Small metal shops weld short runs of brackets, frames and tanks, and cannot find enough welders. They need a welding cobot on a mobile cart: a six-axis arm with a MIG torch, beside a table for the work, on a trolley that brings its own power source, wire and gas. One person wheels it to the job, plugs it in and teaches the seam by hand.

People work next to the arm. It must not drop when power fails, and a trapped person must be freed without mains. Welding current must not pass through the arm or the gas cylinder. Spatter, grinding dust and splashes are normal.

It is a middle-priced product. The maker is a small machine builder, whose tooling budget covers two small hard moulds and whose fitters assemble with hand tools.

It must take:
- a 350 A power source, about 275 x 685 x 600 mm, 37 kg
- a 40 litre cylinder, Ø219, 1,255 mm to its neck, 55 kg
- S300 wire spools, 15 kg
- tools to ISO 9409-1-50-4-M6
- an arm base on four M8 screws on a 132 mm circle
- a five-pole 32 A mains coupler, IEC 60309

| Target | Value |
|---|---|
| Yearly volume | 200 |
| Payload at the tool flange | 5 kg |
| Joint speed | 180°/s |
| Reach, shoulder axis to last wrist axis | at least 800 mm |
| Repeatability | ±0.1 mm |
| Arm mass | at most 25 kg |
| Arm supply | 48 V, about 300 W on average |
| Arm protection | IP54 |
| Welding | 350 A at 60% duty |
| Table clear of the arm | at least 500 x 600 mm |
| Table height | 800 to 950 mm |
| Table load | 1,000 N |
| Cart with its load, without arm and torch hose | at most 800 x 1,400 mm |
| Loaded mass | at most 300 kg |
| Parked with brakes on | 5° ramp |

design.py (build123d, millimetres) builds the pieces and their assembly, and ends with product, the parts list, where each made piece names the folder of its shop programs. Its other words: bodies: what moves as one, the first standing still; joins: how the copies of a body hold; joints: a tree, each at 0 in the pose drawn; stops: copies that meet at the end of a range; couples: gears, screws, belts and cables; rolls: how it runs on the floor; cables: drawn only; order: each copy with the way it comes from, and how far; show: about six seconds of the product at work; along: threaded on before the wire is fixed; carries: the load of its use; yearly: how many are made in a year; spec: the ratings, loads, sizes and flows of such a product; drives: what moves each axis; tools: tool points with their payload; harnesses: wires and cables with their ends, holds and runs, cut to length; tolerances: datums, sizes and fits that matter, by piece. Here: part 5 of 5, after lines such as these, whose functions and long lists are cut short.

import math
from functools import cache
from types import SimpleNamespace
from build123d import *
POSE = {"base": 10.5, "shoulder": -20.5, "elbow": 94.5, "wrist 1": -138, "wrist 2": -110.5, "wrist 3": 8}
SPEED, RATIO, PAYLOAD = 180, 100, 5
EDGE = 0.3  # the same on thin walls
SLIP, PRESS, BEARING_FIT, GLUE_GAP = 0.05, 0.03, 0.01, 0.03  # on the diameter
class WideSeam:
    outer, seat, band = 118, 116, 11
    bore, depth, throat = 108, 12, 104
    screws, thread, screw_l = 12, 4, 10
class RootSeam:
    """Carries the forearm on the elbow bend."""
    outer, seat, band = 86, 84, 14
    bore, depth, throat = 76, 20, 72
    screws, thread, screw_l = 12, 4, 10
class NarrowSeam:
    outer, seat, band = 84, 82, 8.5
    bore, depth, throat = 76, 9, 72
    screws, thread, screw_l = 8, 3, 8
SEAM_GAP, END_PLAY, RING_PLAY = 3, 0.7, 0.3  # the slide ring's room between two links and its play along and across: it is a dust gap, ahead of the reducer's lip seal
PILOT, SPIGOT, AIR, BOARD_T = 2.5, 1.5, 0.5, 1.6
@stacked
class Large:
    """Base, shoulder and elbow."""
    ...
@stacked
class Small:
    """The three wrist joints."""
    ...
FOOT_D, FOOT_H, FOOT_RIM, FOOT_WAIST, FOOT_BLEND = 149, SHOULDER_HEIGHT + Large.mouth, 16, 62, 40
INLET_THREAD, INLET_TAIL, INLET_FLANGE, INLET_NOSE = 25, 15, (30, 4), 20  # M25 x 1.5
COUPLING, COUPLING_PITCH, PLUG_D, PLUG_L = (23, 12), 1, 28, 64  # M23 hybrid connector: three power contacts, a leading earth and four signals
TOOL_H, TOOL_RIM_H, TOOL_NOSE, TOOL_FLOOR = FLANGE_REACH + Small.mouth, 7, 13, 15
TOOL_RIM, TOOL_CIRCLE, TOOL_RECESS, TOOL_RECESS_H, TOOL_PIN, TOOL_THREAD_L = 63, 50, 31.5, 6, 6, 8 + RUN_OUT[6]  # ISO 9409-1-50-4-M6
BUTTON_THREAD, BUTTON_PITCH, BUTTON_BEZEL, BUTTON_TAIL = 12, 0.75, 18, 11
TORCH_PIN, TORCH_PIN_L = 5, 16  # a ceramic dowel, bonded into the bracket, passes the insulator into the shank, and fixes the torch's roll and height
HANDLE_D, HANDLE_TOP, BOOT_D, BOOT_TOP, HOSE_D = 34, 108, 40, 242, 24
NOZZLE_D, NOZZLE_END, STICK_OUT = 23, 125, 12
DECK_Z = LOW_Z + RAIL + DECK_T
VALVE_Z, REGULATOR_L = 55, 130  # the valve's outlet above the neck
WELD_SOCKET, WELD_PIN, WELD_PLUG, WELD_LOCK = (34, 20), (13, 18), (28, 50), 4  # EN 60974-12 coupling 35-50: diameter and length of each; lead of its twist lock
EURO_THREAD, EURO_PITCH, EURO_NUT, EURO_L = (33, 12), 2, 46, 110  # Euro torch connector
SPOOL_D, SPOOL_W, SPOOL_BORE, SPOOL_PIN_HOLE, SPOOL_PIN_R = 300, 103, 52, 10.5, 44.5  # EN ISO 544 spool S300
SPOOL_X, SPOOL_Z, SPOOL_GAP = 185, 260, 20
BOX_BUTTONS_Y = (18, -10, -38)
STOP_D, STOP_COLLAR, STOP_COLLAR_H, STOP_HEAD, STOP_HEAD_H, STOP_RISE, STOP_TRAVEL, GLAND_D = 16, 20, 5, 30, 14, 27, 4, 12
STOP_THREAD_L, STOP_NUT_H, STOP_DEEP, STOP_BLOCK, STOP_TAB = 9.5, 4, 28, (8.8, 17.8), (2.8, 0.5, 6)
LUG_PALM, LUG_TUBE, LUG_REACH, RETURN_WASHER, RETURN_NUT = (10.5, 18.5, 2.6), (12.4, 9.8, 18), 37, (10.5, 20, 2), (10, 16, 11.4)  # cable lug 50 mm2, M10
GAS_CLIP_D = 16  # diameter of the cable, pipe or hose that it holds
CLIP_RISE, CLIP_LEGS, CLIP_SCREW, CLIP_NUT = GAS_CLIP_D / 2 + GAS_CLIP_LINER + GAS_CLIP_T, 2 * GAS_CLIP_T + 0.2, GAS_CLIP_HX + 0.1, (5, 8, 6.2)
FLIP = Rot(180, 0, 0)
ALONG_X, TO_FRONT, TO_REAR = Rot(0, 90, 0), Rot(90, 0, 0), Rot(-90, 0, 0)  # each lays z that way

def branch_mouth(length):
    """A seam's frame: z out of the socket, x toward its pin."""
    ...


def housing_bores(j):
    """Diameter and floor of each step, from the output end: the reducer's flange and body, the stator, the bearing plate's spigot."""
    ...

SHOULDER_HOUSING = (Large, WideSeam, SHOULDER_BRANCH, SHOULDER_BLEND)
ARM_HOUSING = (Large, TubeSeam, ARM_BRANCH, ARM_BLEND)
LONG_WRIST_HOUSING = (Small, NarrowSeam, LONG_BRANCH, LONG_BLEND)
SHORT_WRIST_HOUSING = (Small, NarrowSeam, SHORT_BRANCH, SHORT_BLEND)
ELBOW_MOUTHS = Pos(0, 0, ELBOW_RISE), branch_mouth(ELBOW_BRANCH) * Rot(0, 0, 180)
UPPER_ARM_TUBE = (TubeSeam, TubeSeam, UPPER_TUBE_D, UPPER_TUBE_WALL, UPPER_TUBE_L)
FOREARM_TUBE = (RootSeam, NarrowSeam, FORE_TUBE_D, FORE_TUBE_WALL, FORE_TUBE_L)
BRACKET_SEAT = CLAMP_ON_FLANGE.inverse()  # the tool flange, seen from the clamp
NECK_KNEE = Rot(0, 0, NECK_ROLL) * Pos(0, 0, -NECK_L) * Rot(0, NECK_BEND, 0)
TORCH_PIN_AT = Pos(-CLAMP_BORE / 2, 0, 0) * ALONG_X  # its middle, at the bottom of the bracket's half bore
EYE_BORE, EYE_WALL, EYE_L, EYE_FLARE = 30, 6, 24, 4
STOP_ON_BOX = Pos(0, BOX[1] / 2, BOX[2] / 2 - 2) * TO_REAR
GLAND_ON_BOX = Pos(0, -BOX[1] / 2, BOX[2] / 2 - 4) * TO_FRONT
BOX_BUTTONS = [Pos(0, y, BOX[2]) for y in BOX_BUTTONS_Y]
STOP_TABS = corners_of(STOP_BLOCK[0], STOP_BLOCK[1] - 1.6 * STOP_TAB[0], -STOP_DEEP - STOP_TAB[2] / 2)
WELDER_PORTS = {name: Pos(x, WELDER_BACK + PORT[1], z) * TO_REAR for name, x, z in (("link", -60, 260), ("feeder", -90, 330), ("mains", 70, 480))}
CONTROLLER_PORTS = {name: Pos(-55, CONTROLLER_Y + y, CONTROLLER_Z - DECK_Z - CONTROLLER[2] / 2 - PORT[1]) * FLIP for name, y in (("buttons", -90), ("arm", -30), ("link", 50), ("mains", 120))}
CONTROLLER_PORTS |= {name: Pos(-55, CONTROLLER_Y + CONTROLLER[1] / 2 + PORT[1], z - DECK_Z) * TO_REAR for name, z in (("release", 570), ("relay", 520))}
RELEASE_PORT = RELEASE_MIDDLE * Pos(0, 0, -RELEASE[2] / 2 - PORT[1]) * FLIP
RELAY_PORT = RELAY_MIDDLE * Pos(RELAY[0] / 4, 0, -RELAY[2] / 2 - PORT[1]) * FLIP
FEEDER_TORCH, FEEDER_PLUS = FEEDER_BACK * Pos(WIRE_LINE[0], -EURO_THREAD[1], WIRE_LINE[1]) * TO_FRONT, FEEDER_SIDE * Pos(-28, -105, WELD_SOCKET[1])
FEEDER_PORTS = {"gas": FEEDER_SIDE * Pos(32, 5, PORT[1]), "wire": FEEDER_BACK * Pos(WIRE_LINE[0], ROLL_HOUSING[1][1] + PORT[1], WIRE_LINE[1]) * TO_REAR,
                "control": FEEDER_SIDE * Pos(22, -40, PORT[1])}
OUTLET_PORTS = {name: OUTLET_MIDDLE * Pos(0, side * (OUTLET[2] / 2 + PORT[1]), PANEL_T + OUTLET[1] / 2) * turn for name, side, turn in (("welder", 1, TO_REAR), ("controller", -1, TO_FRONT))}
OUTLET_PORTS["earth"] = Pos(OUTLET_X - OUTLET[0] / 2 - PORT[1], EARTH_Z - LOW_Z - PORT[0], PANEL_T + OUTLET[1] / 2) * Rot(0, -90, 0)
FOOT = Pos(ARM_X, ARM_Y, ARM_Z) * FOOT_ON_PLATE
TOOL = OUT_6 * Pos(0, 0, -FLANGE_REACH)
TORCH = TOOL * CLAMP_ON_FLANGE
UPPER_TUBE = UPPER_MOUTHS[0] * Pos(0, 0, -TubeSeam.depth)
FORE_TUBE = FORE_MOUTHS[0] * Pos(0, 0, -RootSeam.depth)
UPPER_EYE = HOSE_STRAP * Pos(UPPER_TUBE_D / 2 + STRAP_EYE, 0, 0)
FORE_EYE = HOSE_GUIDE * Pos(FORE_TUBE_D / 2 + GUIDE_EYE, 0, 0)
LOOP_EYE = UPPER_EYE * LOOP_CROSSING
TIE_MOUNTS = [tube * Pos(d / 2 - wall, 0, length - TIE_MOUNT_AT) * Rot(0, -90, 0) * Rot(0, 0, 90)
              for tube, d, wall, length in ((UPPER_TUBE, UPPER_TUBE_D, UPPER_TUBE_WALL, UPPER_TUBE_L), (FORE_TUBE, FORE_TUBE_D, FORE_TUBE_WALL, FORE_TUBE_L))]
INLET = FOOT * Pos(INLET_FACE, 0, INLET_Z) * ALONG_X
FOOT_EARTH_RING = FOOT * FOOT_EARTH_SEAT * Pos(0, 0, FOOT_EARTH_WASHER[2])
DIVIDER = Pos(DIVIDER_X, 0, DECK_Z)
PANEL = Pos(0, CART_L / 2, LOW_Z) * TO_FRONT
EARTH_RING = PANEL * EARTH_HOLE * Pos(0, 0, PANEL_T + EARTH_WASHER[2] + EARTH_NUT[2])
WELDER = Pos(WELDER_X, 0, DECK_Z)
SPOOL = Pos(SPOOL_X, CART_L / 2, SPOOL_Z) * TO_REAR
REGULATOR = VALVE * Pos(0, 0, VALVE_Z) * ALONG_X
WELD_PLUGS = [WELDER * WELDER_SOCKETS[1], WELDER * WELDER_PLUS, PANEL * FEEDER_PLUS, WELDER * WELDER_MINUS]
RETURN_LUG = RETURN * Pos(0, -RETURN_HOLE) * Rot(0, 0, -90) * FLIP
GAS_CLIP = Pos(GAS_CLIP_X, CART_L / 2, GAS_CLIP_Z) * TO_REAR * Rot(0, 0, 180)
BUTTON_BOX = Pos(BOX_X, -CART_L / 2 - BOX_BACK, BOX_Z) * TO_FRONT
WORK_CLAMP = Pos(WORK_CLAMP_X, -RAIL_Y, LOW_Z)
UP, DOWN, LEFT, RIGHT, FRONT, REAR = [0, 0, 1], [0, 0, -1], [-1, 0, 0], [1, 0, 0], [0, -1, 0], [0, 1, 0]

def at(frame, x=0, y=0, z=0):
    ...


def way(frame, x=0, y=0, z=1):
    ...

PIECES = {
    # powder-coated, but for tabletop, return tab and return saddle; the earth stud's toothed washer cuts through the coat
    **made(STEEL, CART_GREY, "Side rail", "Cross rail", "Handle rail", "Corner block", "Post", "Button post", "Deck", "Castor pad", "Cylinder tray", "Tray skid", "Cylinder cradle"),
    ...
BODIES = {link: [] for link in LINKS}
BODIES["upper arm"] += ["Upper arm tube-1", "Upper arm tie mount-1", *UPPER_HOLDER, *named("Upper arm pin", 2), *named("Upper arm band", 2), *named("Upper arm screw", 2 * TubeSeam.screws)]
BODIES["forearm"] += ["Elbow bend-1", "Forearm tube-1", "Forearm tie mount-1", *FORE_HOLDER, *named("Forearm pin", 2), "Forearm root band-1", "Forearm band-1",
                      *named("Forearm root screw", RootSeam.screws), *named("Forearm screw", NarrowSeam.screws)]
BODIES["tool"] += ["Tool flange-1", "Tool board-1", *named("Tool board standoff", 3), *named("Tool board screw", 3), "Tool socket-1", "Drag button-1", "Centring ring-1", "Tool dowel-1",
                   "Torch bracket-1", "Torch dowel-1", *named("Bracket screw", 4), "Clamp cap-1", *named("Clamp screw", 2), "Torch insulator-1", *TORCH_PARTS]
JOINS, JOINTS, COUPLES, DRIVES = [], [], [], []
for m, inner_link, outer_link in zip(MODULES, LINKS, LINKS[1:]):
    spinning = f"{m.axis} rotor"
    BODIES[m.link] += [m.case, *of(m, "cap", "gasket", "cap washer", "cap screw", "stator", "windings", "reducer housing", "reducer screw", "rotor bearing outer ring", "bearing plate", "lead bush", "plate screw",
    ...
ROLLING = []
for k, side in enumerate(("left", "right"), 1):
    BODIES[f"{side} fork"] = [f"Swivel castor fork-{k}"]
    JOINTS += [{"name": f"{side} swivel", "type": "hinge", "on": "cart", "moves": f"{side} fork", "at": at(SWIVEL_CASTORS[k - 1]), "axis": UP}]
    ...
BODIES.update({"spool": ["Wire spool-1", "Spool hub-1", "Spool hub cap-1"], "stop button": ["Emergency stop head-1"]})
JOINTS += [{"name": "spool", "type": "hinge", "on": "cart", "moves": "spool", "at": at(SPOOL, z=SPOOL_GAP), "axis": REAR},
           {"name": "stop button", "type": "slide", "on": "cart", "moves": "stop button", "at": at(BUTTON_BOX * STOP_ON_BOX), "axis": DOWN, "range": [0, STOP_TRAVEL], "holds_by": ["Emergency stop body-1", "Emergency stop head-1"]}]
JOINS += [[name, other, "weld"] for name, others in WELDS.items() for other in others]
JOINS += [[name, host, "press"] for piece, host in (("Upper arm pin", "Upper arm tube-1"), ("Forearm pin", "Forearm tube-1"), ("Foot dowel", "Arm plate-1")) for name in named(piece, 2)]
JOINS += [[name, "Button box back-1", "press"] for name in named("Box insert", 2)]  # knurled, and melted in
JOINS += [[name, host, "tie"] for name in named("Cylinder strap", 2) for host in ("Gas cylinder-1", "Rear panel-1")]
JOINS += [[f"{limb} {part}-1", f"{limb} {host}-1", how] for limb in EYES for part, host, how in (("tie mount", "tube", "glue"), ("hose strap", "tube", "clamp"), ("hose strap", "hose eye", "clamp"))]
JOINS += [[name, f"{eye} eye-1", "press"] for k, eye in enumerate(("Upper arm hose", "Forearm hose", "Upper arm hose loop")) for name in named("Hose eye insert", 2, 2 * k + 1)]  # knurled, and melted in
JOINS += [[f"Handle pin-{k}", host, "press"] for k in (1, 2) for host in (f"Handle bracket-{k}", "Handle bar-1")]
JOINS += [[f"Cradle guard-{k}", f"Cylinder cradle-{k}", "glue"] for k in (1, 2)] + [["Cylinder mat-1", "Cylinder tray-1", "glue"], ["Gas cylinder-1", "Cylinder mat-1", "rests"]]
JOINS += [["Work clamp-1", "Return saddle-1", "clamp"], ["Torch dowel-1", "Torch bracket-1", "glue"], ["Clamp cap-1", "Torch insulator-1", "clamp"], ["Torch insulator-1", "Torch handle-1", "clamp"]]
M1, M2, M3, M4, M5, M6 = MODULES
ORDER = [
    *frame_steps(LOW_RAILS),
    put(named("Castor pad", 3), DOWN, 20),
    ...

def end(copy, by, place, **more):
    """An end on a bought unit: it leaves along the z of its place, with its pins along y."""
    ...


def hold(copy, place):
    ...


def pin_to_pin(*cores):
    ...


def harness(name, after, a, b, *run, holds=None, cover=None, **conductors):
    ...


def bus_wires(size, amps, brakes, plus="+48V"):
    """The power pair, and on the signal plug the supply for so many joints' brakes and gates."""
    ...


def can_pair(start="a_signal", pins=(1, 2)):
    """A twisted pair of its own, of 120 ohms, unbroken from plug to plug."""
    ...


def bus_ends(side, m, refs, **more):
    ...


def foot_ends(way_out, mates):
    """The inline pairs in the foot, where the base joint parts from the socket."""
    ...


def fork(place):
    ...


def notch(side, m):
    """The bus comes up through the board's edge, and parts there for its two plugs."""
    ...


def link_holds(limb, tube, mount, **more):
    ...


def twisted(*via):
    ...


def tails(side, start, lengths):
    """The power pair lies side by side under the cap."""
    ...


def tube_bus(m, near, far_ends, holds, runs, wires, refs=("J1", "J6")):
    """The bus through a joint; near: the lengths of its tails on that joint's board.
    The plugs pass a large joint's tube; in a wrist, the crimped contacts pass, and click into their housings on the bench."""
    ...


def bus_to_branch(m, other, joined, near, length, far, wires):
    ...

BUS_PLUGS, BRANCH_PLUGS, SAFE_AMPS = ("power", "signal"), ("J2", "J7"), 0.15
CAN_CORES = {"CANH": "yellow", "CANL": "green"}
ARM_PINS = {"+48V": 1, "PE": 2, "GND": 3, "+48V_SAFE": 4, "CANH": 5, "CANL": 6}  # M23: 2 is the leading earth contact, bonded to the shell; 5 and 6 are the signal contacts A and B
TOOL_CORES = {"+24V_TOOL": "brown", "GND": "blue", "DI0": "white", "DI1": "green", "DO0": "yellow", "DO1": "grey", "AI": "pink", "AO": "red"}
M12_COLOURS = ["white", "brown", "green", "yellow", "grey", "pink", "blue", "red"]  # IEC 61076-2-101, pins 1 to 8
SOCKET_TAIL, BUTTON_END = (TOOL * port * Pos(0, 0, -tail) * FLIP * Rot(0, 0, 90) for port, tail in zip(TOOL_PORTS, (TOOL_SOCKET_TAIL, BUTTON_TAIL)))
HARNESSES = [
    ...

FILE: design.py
    {"name": "base socket lead", "after": "Foot earth washer-1",
     "ends": {"a": end("Base socket-1", "lead", INLET * Pos(0, 0, -INLET_TAIL) * FLIP), **foot_ends(-1, "base bus"),
              "earth": {"on": "Foot earth washer-1", "by": "ring M4", "at": at(FOOT_EARTH_RING), "out": way(FOOT_EARTH_RING, -1, 0, 0), "row": DOWN}},
     "holds": {"b_fork": fork(FOOT * Pos(5, -35, 24) * ALONG_X)}, "runs": [twisted("a", 68, "b_fork"), *tails("b", "b_fork", (46, 45)), ["a", 75, "earth"]],
     "wires": [[net, f"a.{ARM_PINS[net]}", *rest] for net, _, *rest in bus_wires("AWG16", 11.6, 6)] + [["PE", f"a.{ARM_PINS['PE']}", "earth.1", "1.5 mm2 green-yellow", 0]],
     "cables": can_pair("a", [ARM_PINS[net] for net in CAN_CORES])},
    tube_bus(M1, (44, 36), foot_ends(1, "base socket lead"), {"b_fork": fork(FOOT * Pos(0, 35, 28) * ALONG_X)}, [twisted("bush", 80, at(FOOT, 20, 15, 42), "b_fork"), *tails("b", "b_fork", (41, 38))], bus_wires("AWG16", 11.6, 6)),
    bus_to_branch(M2, M1, "@shoulder joint", (44, 36), 62, (42, 34), bus_wires("AWG16", 11.6, 5)),
    {"name": "upper arm bus", "after": "@upper tube", "ends": bus_ends("a", M2, BRANCH_PLUGS) | bus_ends("b", M3, BRANCH_PLUGS, after="@elbow joint"),
     "holds": notch("a", M2) | link_holds("Upper arm", UPPER_TUBE, TIE_MOUNTS[0]) | notch("b", M3), "wires": bus_wires("AWG16", 11.6, 4), "cables": can_pair(),
     "runs": [*tails("a", "a_fork", (42, 34)), twisted("a_fork", 44, "braid"), {"via": ["braid", 245, "tie"], "cover": "braid"}, twisted("tie", 58, "b_fork"), *tails("b", "b_fork", (42, 34))]},
    tube_bus(M3, (50, 36), bus_ends("b", M4, BRANCH_PLUGS, after="@wrist 1 joint"), link_holds("Forearm", FORE_TUBE, TIE_MOUNTS[1], after="@forearm tube") | notch("b", M4),
             [twisted("bush", 130, "braid"), {"via": ["braid", 243, "tie"], "cover": "braid"}, twisted("tie", 62, "b_fork"), *tails("b", "b_fork", (35, 28))], bus_wires("AWG20", 3.5, 3, "+48V_WRISTS>+48V"), refs=("J8", "J6")),
    bus_to_branch(M4, M5, "@wrist 2 joint", (32, 29), 72, (35, 28), bus_wires("AWG22", 2.6, 2)),
    bus_to_branch(M5, M6, "@wrist 3 joint", (32, 29), 56, (35, 28), bus_wires("AWG22", 1.8, 1)),
    tube_bus(M6, (32, 29), {f"b_{plug}": {"board": "Tool board-1", "ref": ref} for plug, ref in zip(BUS_PLUGS, ("J1", "J4"))}, {},
             [twisted("bush", 58, at(TOOL, 2, 6, 32), at(TOOL, -12, 14, 36), "b_power"), twisted("bush", 55, at(TOOL, 5, -4, 32), at(TOOL, -8, -22, 38), "b_signal")], bus_wires("AWG22", 0.9, 0)),
    harness("tool socket lead", "Tool socket-1", end("Tool socket-1", "lead", SOCKET_TAIL), {"board": "Tool board-1", "ref": "J2", "fitted_in_place": True}, 25,
            wires=[[net, f"a.{M12_COLOURS.index(colour) + 1}", f"b.{k}", f"AWG26 silicone {colour}", 1.5 if net in ("+24V_TOOL", "GND") else 0.5] for k, (net, colour) in enumerate(TOOL_CORES.items(), 1)]),
    harness("drag button lead", "Drag button-1", end("Drag button-1", "lead", BUTTON_END), {"board": "Tool board-1", "ref": "J3"}, 18,
            wires=pin_to_pin(("DRAG", "AWG28 flex white", 0.01), ("GND", "AWG28 flex black", 0.02), ("RING", "AWG28 flex green", 0.01))),
]


# ---------------------------------------------------------------- round the cart
def cable(kind, d, amps=0):
    return [{"kind": kind, "d": d, "from": "a", "to": "b", "amps": amps}]


def cored(kind, d, cores):
    """cores: net, colour and amps, from pin 1 on."""
    return [{"kind": kind, "d": d, "from": "a", "to": "b", "cores": [[net, str(k), str(k), colour, amps] for k, (net, colour, amps) in enumerate(cores, 1)]}]


def coil(place, radius, turns, pitch):
    """Spare cable, wound about the z of its place."""
    return [at(place * Rot(0, 0, 45 * k), radius, 0, pitch * k / 8) for k in range(round(8 * turns) + 1)]


def on_controller(port, by, **more):
    return end("Controller-1", by, DIVIDER * CONTROLLER_PORTS[port], **more)


def on_welder(port, by):
    return end("Welder case-1", by, WELDER * WELDER_PORTS[port])


def in_weld_plug(number):
    return end(f"Weld plug-{number}", "screw", WELD_PLUGS[number - 1] * Pos(0, 0, WELD_PLUG[1]))


def through(eye):
    return [at(eye, z=side * EYE_BORE) for side in (1, 0, -1)]


def in_box(y):
    return {"at": at(BUTTON_BOX, 0, y, GLAND_ON_BOX.position.Z), "along": UP}


WELD_CABLE = cable("black welding cable H01N2-D 50 mm2", 14, 270)  # 350 A at 60% duty
BUTTON_CORES = {"STOP_1": "white", "STOP_1_BACK": "brown", "STOP_2": "green", "STOP_2_BACK": "yellow", "+24V": "grey", "START": "pink", "PAUSE": "blue", "MODE": "red"}
BUTTON_NETS = list(BUTTON_CORES)
ARM_CORES = {"+48V": ("brown", 11.6), "PE": ("green-yellow", 0), "GND": ("black", 11.6), "+48V_SAFE": ("grey", 0.9), "CANH": ("white 0.25 mm2", 0.05), "CANL": ("blue 0.25 mm2", 0.05)}
RELEASE_CORES = [("+24V", "brown", 0.3), ("+48V_SAFE", "white", 0.9), ("GND", "blue", 0.9), ("CANH", "black", 0.05), ("CANL", "grey", 0.05)]
RELAY_CORES = [("+24V", "brown", 0.05), ("STRAY", "white", 0.02), ("GND", "blue", 0.05), ("STRAY_BACK", "black", 0.02)]
HARNESSES += [
    harness("arm cable", None, end("Base socket-1", "M23 8", INLET * Pos(0, 0, INLET_NOSE + PLUG_L), drawn="Arm plug-1"), on_controller("arm", "M23 8"), 4380,
            [256, 495, 910], [225, 545, 895], [160, 552, 865], [95, 565, 790], [45, 580, 690], [-30, 535, 610], [-45, 470, 580], [-45, 370, 580], [-75, 290, 520], [-170, 180, 270], [-265, -80, 200],
            *coil(Pos(-165, -270, DECK_Z + 38) * Rot(0, 0, 180), 115, 2.875, 11), [-262, -300, 275], [-242, -372, 340], [-215, -345, 385], [-160, -290, 360], [-95, -250, 350],
            cables=cored("4x1.5 + 2x0.25 hybrid cable, its twisted pair screened apart, screened overall", 10, [(net, *ARM_CORES[net]) for net in ARM_PINS])),
    harness("brake release lead", None, end("Brake release-1", "lead", DIVIDER * RELEASE_PORT), on_controller("release", "M12 5"), 150, cables=cored("5x0.34 cable with a twisted pair", 6, RELEASE_CORES)),
    harness("relay lead", None, end("Stray current relay-1", "lead", DIVIDER * RELAY_PORT), on_controller("relay", "M8 4"), 465, [-25, 350, 485], [-30, 150, 495], cables=cored("4x0.25 cable", 4.5, RELAY_CORES)),
    {"name": "button lead", "after": "Cable gland nut-1",
     "ends": {"a": on_controller("buttons", "M12 8", after="@button box"), "strip": {"by": "strip", **in_box(-55)},
              **{f"key{k}": end(f"Push button-{k}", "solder", BUTTON_BOX * p * Pos(0, 0, -BUTTON_TAIL) * FLIP * Rot(0, 0, 90), pitch=4) for k, p in enumerate(BOX_BUTTONS, 1)},
              "stop": end("Emergency stop contacts-1", "solder", BUTTON_BOX * STOP_ON_BOX * Pos(0, 0, -STOP_DEEP - STOP_TAB[2]) * FLIP,
                          pins={str(k): at(BUTTON_BOX * STOP_ON_BOX * tab, z=-STOP_TAB[2] / 2) for k, tab in enumerate(STOP_TABS, 1)})},
     "holds": {"gland": hold("Cable gland-1", BUTTON_BOX * GLAND_ON_BOX * Pos(0, 0, 10)), **{f"fork{k}": in_box(y - 12) for k, y in enumerate(BOX_BUTTONS_Y[:2], 1)}},
     "runs": [["strip", 29, "gland", 2220, [-305, -465, 478], [-335, -480, 356], [-323, -475, 271], [-278, -462, 228], [-225, -450, 218], *coil(Pos(-145, -320, DECK_Z + 26) * Rot(0, 0, -90), 105, 1.75, 9),
               [-250, -392, 270], [-255, -402, 330], [-235, -360, 367], [-195, -314, 345], [-120, -302, 335], [-70, -302, 385], "a"],
              ["strip", 23, "key3"], ["strip", 34, "fork2", 29, "fork1", 35, "stop"], ["fork2", 18, "key2"], ["fork1", 18, "key1"]],
     "cables": [{"kind": "8x0.25 red cable", "d": 6.5, "from": "a", "to": "strip", "cores": [[net, str(k), str(k), colour, 0.02] for k, (net, colour) in enumerate(BUTTON_CORES.items(), 1)]}],
     "wires": [[net, a, b, f"0.25 mm2 {BUTTON_CORES[net]}", 0.02] for net, a, b in (
         *[(BUTTON_NETS[k - 1], f"strip.{k}", f"stop.{k}") for k in (1, 2, 3, 4)], *[(BUTTON_NETS[k + 4], f"strip.{k + 5}", f"key{k}.2") for k in (1, 2, 3)],
         ("+24V", "strip.5", "key3.1"), ("+24V", "key3.1", "key2.1"), ("+24V", "key2.1", "key1.1"))]},
    harness("welder link", None, on_welder("link", "M12 12"), on_controller("link", "M12 12"), 725, [50, 335, 430], [-11, 345, 418], [-85, 270, 410], [-95, -90, 385], cables=cable("12x0.14 screened cable", 6.5, 0.1)),
    harness("controller mains", None, end("Mains box-1", "lead", PANEL * OUTLET_PORTS["controller"]), on_controller("mains", "C13"), 740, [135, 405, 410], [-11, 335, 402], [-55, 270, 390], [-55, -40, 380],
            cables=cable("3x1 mains cable", 7, 2)),
    harness("welder mains", None, on_welder("mains", "lead"), end("Mains box-1", "screw", PANEL * OUTLET_PORTS["welder"]), 230, [195, 350, 690], cables=cable("4x6 mains cable", 15, 21)),  # 27 A at 60% duty
    harness("frame earth", "Earth nut-1", end("Mains box-1", "lead", PANEL * OUTLET_PORTS["earth"]), {"on": "Earth stud-1", "by": "ring M6", "at": at(EARTH_RING), "out": RIGHT, "row": FRONT}, 90,
            wires=pin_to_pin(("PE", "6 mm2 green-yellow", 0))),
    harness("feeder control", None, on_welder("feeder", "M17 7"), end("Wire feeder-1", "M17 7", PANEL * FEEDER_PORTS["control"]), 400, [52, 440, 490], [30, 475, 530], [5, 472, 620], cables=cable("7x1 cable", 9, 4)),
    harness("feeder cable", None, in_weld_plug(2), in_weld_plug(3), 2580, [110, 365, 520], [125, 290, 400], *coil(Pos(212, 335, 298) * Rot(0, 0, 38) * TO_FRONT * Rot(0, 0, 180), 92, 2.75, -15),
            [120, 335, 430], [66, 400, 470], [55, 490, 470], [-5, 522, 540], cables=WELD_CABLE),
    harness("work lead", None, in_weld_plug(1), end("Work clamp grip-1", "screw", WORK_CLAMP * Pos(12, 24, -137) * TO_REAR), 1080, [110, -448, 285], [55, -460, 250], [22, -440, 215], [60, -415, 199], [135, -428, 199],
            [190, -395, 199], [160, -345, 199], [85, -355, 205], [70, -410, 215], [68, -470, 195], [66, -470, 130], [60, -400, 112], [52, -320, 112], [42, -265, 65], [28, -315, 16], cables=WELD_CABLE),
    harness("table lead", None, in_weld_plug(4), end("Return screw-1", "ring M10", RETURN_LUG * Pos(LUG_REACH, 0, LUG_TUBE[0] / 2 + EDGE) * ALONG_X, drawn="Return lug-1"), 200, cables=WELD_CABLE),
    harness("gas hose", None, end("Gas regulator-1", "fitting", REGULATOR * Pos(45, 0, REGULATOR_L) * ALONG_X), end("Wire feeder-1", "fitting", PANEL * FEEDER_PORTS["gas"]), 780,
            [-100, 685, 1345], [-85, 698, 1277], [-45, 705, 1200], [-5, 695, 1130], [15, 640, 1030], [20, 545, 950], [28, 465, 870], "clip", 124,
            holds={"clip": hold("Gas clip liner-1", GAS_CLIP * Pos(0, 0, CLIP_RISE) * TO_REAR)}, cables=cable("red gas hose", GAS_CLIP_D)),
    # it kinks or twists too far with several axes near their ends
    harness("torch hose", "Torch connector-1", end("Torch boot-1", "mould", TORCH * Pos(0, 0, BOOT_TOP)), end("Torch connector-1", "mould", PANEL * FEEDER_TORCH * Pos(0, 0, EURO_L)), 2600,
            [355, 30, 1785], [285, 115, 1815], [215, 200, 1735], [185, 265, 1625], *through(FORE_EYE), [195, 500, 1525], [205, 610, 1500], [215, 665, 1430], [245, 610, 1365], *through(UPPER_EYE),
            [285, 490, 1180], [298, 465, 1100], [345, 440, 1025], [420, 420, 1002], [485, 420, 1060], [492, 445, 1160], [450, 485, 1245], [380, 520, 1285], *through(LOOP_EYE),
            [200, 580, 1190], [185, 595, 1090], [205, 592, 950],
            cables=cable("black torch hose", HOSE_D, 270)),
]

# Mains, 3 x 400 V, 32 A: inlet, then switch, fuses and earth current trip of the mains box; on to the welder (welder mains, 27 A at full output, fused 32 A) and the controller
#   (controller mains, 230 V, 3 A, fused 6 A). Both cables carry earth, the frame has its own (frame earth), and the arm's is a core of the arm cable, screwed to the foot.
# The controller's 48 V supply limits itself at 12.5 A, and the controller slows a move that would ask for more. It feeds two rails, each through both stop relays:
#   +48V, 11.6 A at most, for the motors: arm cable, base socket lead and the AWG16 bus on XT30 plugs (J1, J2) as far as the elbow's board. There a 4 A fuse (F1, J8)
#   guards the AWG20 and AWG22 bus and the 6 A plugs of wrists and tool. The controller's chopper, on the arm's side of the relays, takes what braking returns from 51 V.
#   +48V_SAFE, 0.9 A, fused 1.6 A in the controller, for brakes, gate drivers and logic: a core of its own beside the CAN pair (J6, J7). No motor can feed it.
# 48 V, 1 A from the brake release's battery, which the controller's 24 V keeps charged (brake release lead): while its button is held, it feeds +48V_SAFE on the arm's side
#   of the relays, and tells the selected joint over CAN to short its windings and lift its brake. +48V stays off, so that joint can only sink slowly or be pushed.
# CAN is one twisted pair from the controller to the tool board, screened apart in the arm cable; each board takes it through a common-mode choke (L3).
# On each drive board: three half bridges feed the motor (J3, motor lead), a low-side switch with 12 V on its gate lifts the 48 V brake (J4, brake lead), and SPI reads
#   both encoders (J5, encoder lead); 12 V, 1 A for the gates and 3.3 V, 2 A for logic and encoders come from +48V_SAFE. The joints have no fans.
# On the tool board: 24 V, 1.5 A through a resettable fuse for the tool socket (J2, tool socket lead), and 3.3 V for the drag button and its light ring (J3, drag button lead).
# 24 V, 0.1 A from the controller: button lead to the three keys and both contacts of the emergency stop. Either contact opens the welder link's arc signal and starts
#   a stop of category 1: the motors halt the arm within their peak torque, and after 0.5 s the relays drop both rails. Whatever the firmware does,
#   the gates are then without supply and the brakes close.
# 24 V, 4 A from the welder: feeder control to the feeder's motor and gas valve.
# 16 to 31.5 V, 350 A from the welder: feeder cable, torch hose, contact tip, arc, bare tabletop, return tab and table lead, which is bolted on. Work lead and clamp serve
#   a job beside the cart. Stray welding current of 10 A in the supply's earth opens the mains box's trip; in the arm cable it opens the stray current relay
#   (24 V, relay lead), which drops the arc signal and stops the arm as the emergency stop does.
LINER_END = at(SPOOL, SPOOL_D / 2 + 18, -95, SPOOL_GAP + SPOOL_W / 2)
CABLES = [  # the welding wire's liner, and the wire from the spool into it
    {"d": 7, "finish": "black plastic", "through": [["cart", at(PANEL * FEEDER_PORTS["wire"]), DOWN], ["cart", [285, 545, 478], [1, -0.6, -1.1]], ["cart", LINER_END, [-0.2, 0, -1]]]},
    {"d": 1.2, "finish": "copper", "through": [["cart", LINER_END, [-0.2, 0, -1]], ["cart", at(SPOOL * Rot(0, 0, 15), SPOOL_D / 2 - 14, 0, SPOOL_GAP + SPOOL_W / 2), [-0.3, 0, -1]]]},
]

WELD_CYCLE = [  # taught points: seconds, then the six axes
    (0.5, 1.5, 5.8, 15.7, 18.4, 0.6, 9),  # approach
    (0.2, 1.2, 6.4, 20.8, 24.1, 1.1, 9.3),  # strike
    (0.4, -4, 5, 24.9, 29.7, -3.1, 11.5),  # seam across the table
    (0.4, -11.4, 7.4, 24.7, 33.1, -6, 11.8),
    (0.4, -21.8, 15, 16.7, 29.7, -7, 7.6),
    (0.4, -39.2, 26.2, -1.3, 15.2, -1.4, -4.4),  # corner
    (0.4, -47.3, 21.6, 1.7, 8.9, -3, -16.1),  # seam along the table
    (0.4, -51.5, 16.2, 7.3, 6.8, -7.8, -22.2),
    (0.4, -54.4, 14.7, -12, -12.2, -3.7, -19),  # retreat
    (1.4, -85, 15, -20, 25, 30, -20),  # swing aside to free the table, with elbow and hose away from the gas
    (1.2, 0, 0, 0, 0, 0, 0),  # home
]
SHOW = [{"move": dict(zip(POSE, angles)), "seconds": seconds, "steady": 2 <= k <= 7} for k, (seconds, *angles) in enumerate(WELD_CYCLE)]


def fit(d, z, size, frame=Pos(), ra=0.8):
    """A seat that is held to a band about its drawn size."""
    return {"at": at(frame, 0, d / 2, z), "size": size, "ra": ra}


def level(d, z, frame=Pos()):
    """A face in the chain that sets a running or reading gap."""
    return {"at": at(frame, 0, d / 2, z), "place": 0.05}


def socket_fits(seam, mouth):
    return [fit(seam.bore, 1 - seam.depth, "JS7", mouth, 1.6), level(seam.bore + 3, 0, mouth), level(seam.bore - 2, -seam.depth, mouth)]


def housing_fits(j, seam, branch, _):
    (_, seat), *bores = housing_bores(j)
    return [*[fit(d, floor - 1, "JS7", ra=1.6) for d, floor in bores], level(j.barrel - 3, j.end), level(j.gear_circle, seat), level(j.sleeve - 4, j.sleeve_top),
            fit(j.register, j.register_z + 2, "JS9", ra=3.2), *socket_fits(seam, branch_mouth(branch))]


def tube_fits(root, tip, d, wall, length):
    return [fit(root.bore - SLIP, 2, "js7", ra=1.6), fit(tip.bore - SLIP, length - 2, "js7", ra=1.6)]


def module_fits(j):
    return {f"{j.name} {piece}": features for piece, features in {
        "rotor shaft": [fit(j.bearing[0] + BEARING_FIT, j.bearing_z + 2, "js6"), fit(j.pocket, j.input_end + 2, "JS6"), fit(j.in_d + SLIP, j.input_end - 1, "JS7"),
                        fit(j.rotor_bore - GLUE_GAP, j.rotor_z + 2, "js7"), fit(j.brake_bore - GLUE_GAP, j.brake_top - 2, "js7"), fit(j.ring_bore - GLUE_GAP, j.motor_ring_z + 2, "js7"),
                        level(j.in_d - 2, j.input_end), level(j.pocket - 0.7, j.pocket_floor), level((j.brake_bore + j.ring_bore) / 2, j.motor_ring_z)],
        "output flange": [fit(j.tube_d - PRESS, j.tube_z + 2, "JS7"), fit(j.seam.bore - SLIP, j.mouth, "js7"), fit(j.out_d + SLIP, j.out_face + 1, "JS7"),
                          level(j.out_d - 4, j.out_face), level(j.seam.bore - 4, j.flange_end), level(j.tube_bore + 1, j.tube_z)],
        "cable tube": [fit(j.tube_d, j.tube_z + 2, "js6"), *[level(j.tube_bore + 0.6, z) for z in (j.tube_z, j.tube_top)]],
        "bearing plate": [fit(j.sleeve_bore - SLIP, j.sleeve_top - AIR, "js7"), fit(j.bearing[1] + SLIP, j.bearing_z + 2, "JS7"), fit(j.brake_pilot - SLIP, j.plate_top + AIR, "js7"),
                          *[level(j.sleeve - 4, z) for z in (j.sleeve_top, j.plate_top)]],
        "encoder carrier": [fit(j.brake + SLIP, j.brake_top - AIR, "JS7"), fit(j.reader + SLIP, j.reader_z + AIR, "JS7"), *[level(j.brake_circle, z) for z in (j.brake_top, j.reader_z)]],
        "slide ring": [level(j.seam.bore + 4, z) for z in (j.mouth, j.end - END_PLAY)]}.items()}


FITS = {
    **module_fits(Large), **module_fits(Small),
    "Shoulder housing": housing_fits(*SHOULDER_HOUSING), "Arm housing": housing_fits(*ARM_HOUSING),
    "Long wrist housing": housing_fits(*LONG_WRIST_HOUSING), "Short wrist housing": housing_fits(*SHORT_WRIST_HOUSING),
    "Upper arm tube": tube_fits(*UPPER_ARM_TUBE), "Forearm tube": tube_fits(*FOREARM_TUBE),
    "Elbow bend": socket_fits(WideSeam, ELBOW_MOUTHS[0]) + socket_fits(RootSeam, ELBOW_MOUTHS[1]),
    "Foot": socket_fits(WideSeam, Pos(0, 0, FOOT_H)),
    "Tool flange": [*socket_fits(NarrowSeam, Pos(0, 0, TOOL_H)), fit(TOOL_RECESS, 3, "H7", ra=1.6), fit(TOOL_RIM, 3, "h8", ra=1.6), fit(TOOL_PIN, 3, "H7", Pos(-TOOL_CIRCLE / 2, 0))],  # ISO 9409-1
    "Centring ring": [fit(TOOL_RECESS - SLIP, 0, "js7", ra=1.6)],
    "Torch bracket": [fit(TOOL_RECESS, -2, "H7", BRACKET_SEAT, 1.6), fit(TORCH_PIN + GLUE_GAP, -4, "JS7", TORCH_PIN_AT)],
}

product = {
    "name": "Six-axis welding cobot arm on a table cart",
    "yearly": 200,
    "pieces": PIECES,
    "bodies": BODIES,
    "joins": JOINS,
    "joints": JOINTS,
    "stops": [{"joint": "stop button", "at": STOP_TRAVEL, "between": ["Emergency stop head-1", "Emergency stop body-1"]}],
    "couples": COUPLES,
    "drives": DRIVES,
    # wrist 1's rated torque holds the payload at the flange in every pose; without end, the shoulder's holds it to about 550 from the base axis and the torch to about 690;
    # beyond that the drives work between rated and peak torque, for as long as the controller's model of the motors' heat allows
    "tools": [{"on": "Tool flange-1", "at": at(TOOL), "payload_kg": PAYLOAD}],
    "rolls": {"along": FRONT, "wheels": ROLLING},
    "carries": [{"on": ["Tabletop-1"], "newtons": 1000}],
    "harnesses": HARNESSES,
    "cables": CABLES,
    "order": ORDER,
    "show": SHOW,
    "tolerances": {piece: {"general": "ISO 2768-mK", "features": features} for piece, features in FITS.items()},
    # grams: the arm's 22 kg and an estimate for cart, welder, gas and wire
    "spec": {"grams": 245000, "volts": 48, "watts": 300, "ip": 54, "mates": [["Tool flange-1", "PCD 50"], ["Foot-1", "PCD 132"]],
             "flows": [{"of": "gas", "bar": 0.2, "in": at(TORCH, z=BOOT_TOP - 3), "out": at(TORCH * NECK_KNEE, 6, 0, 3 - NOZZLE_END), "bore": 2}]},
}
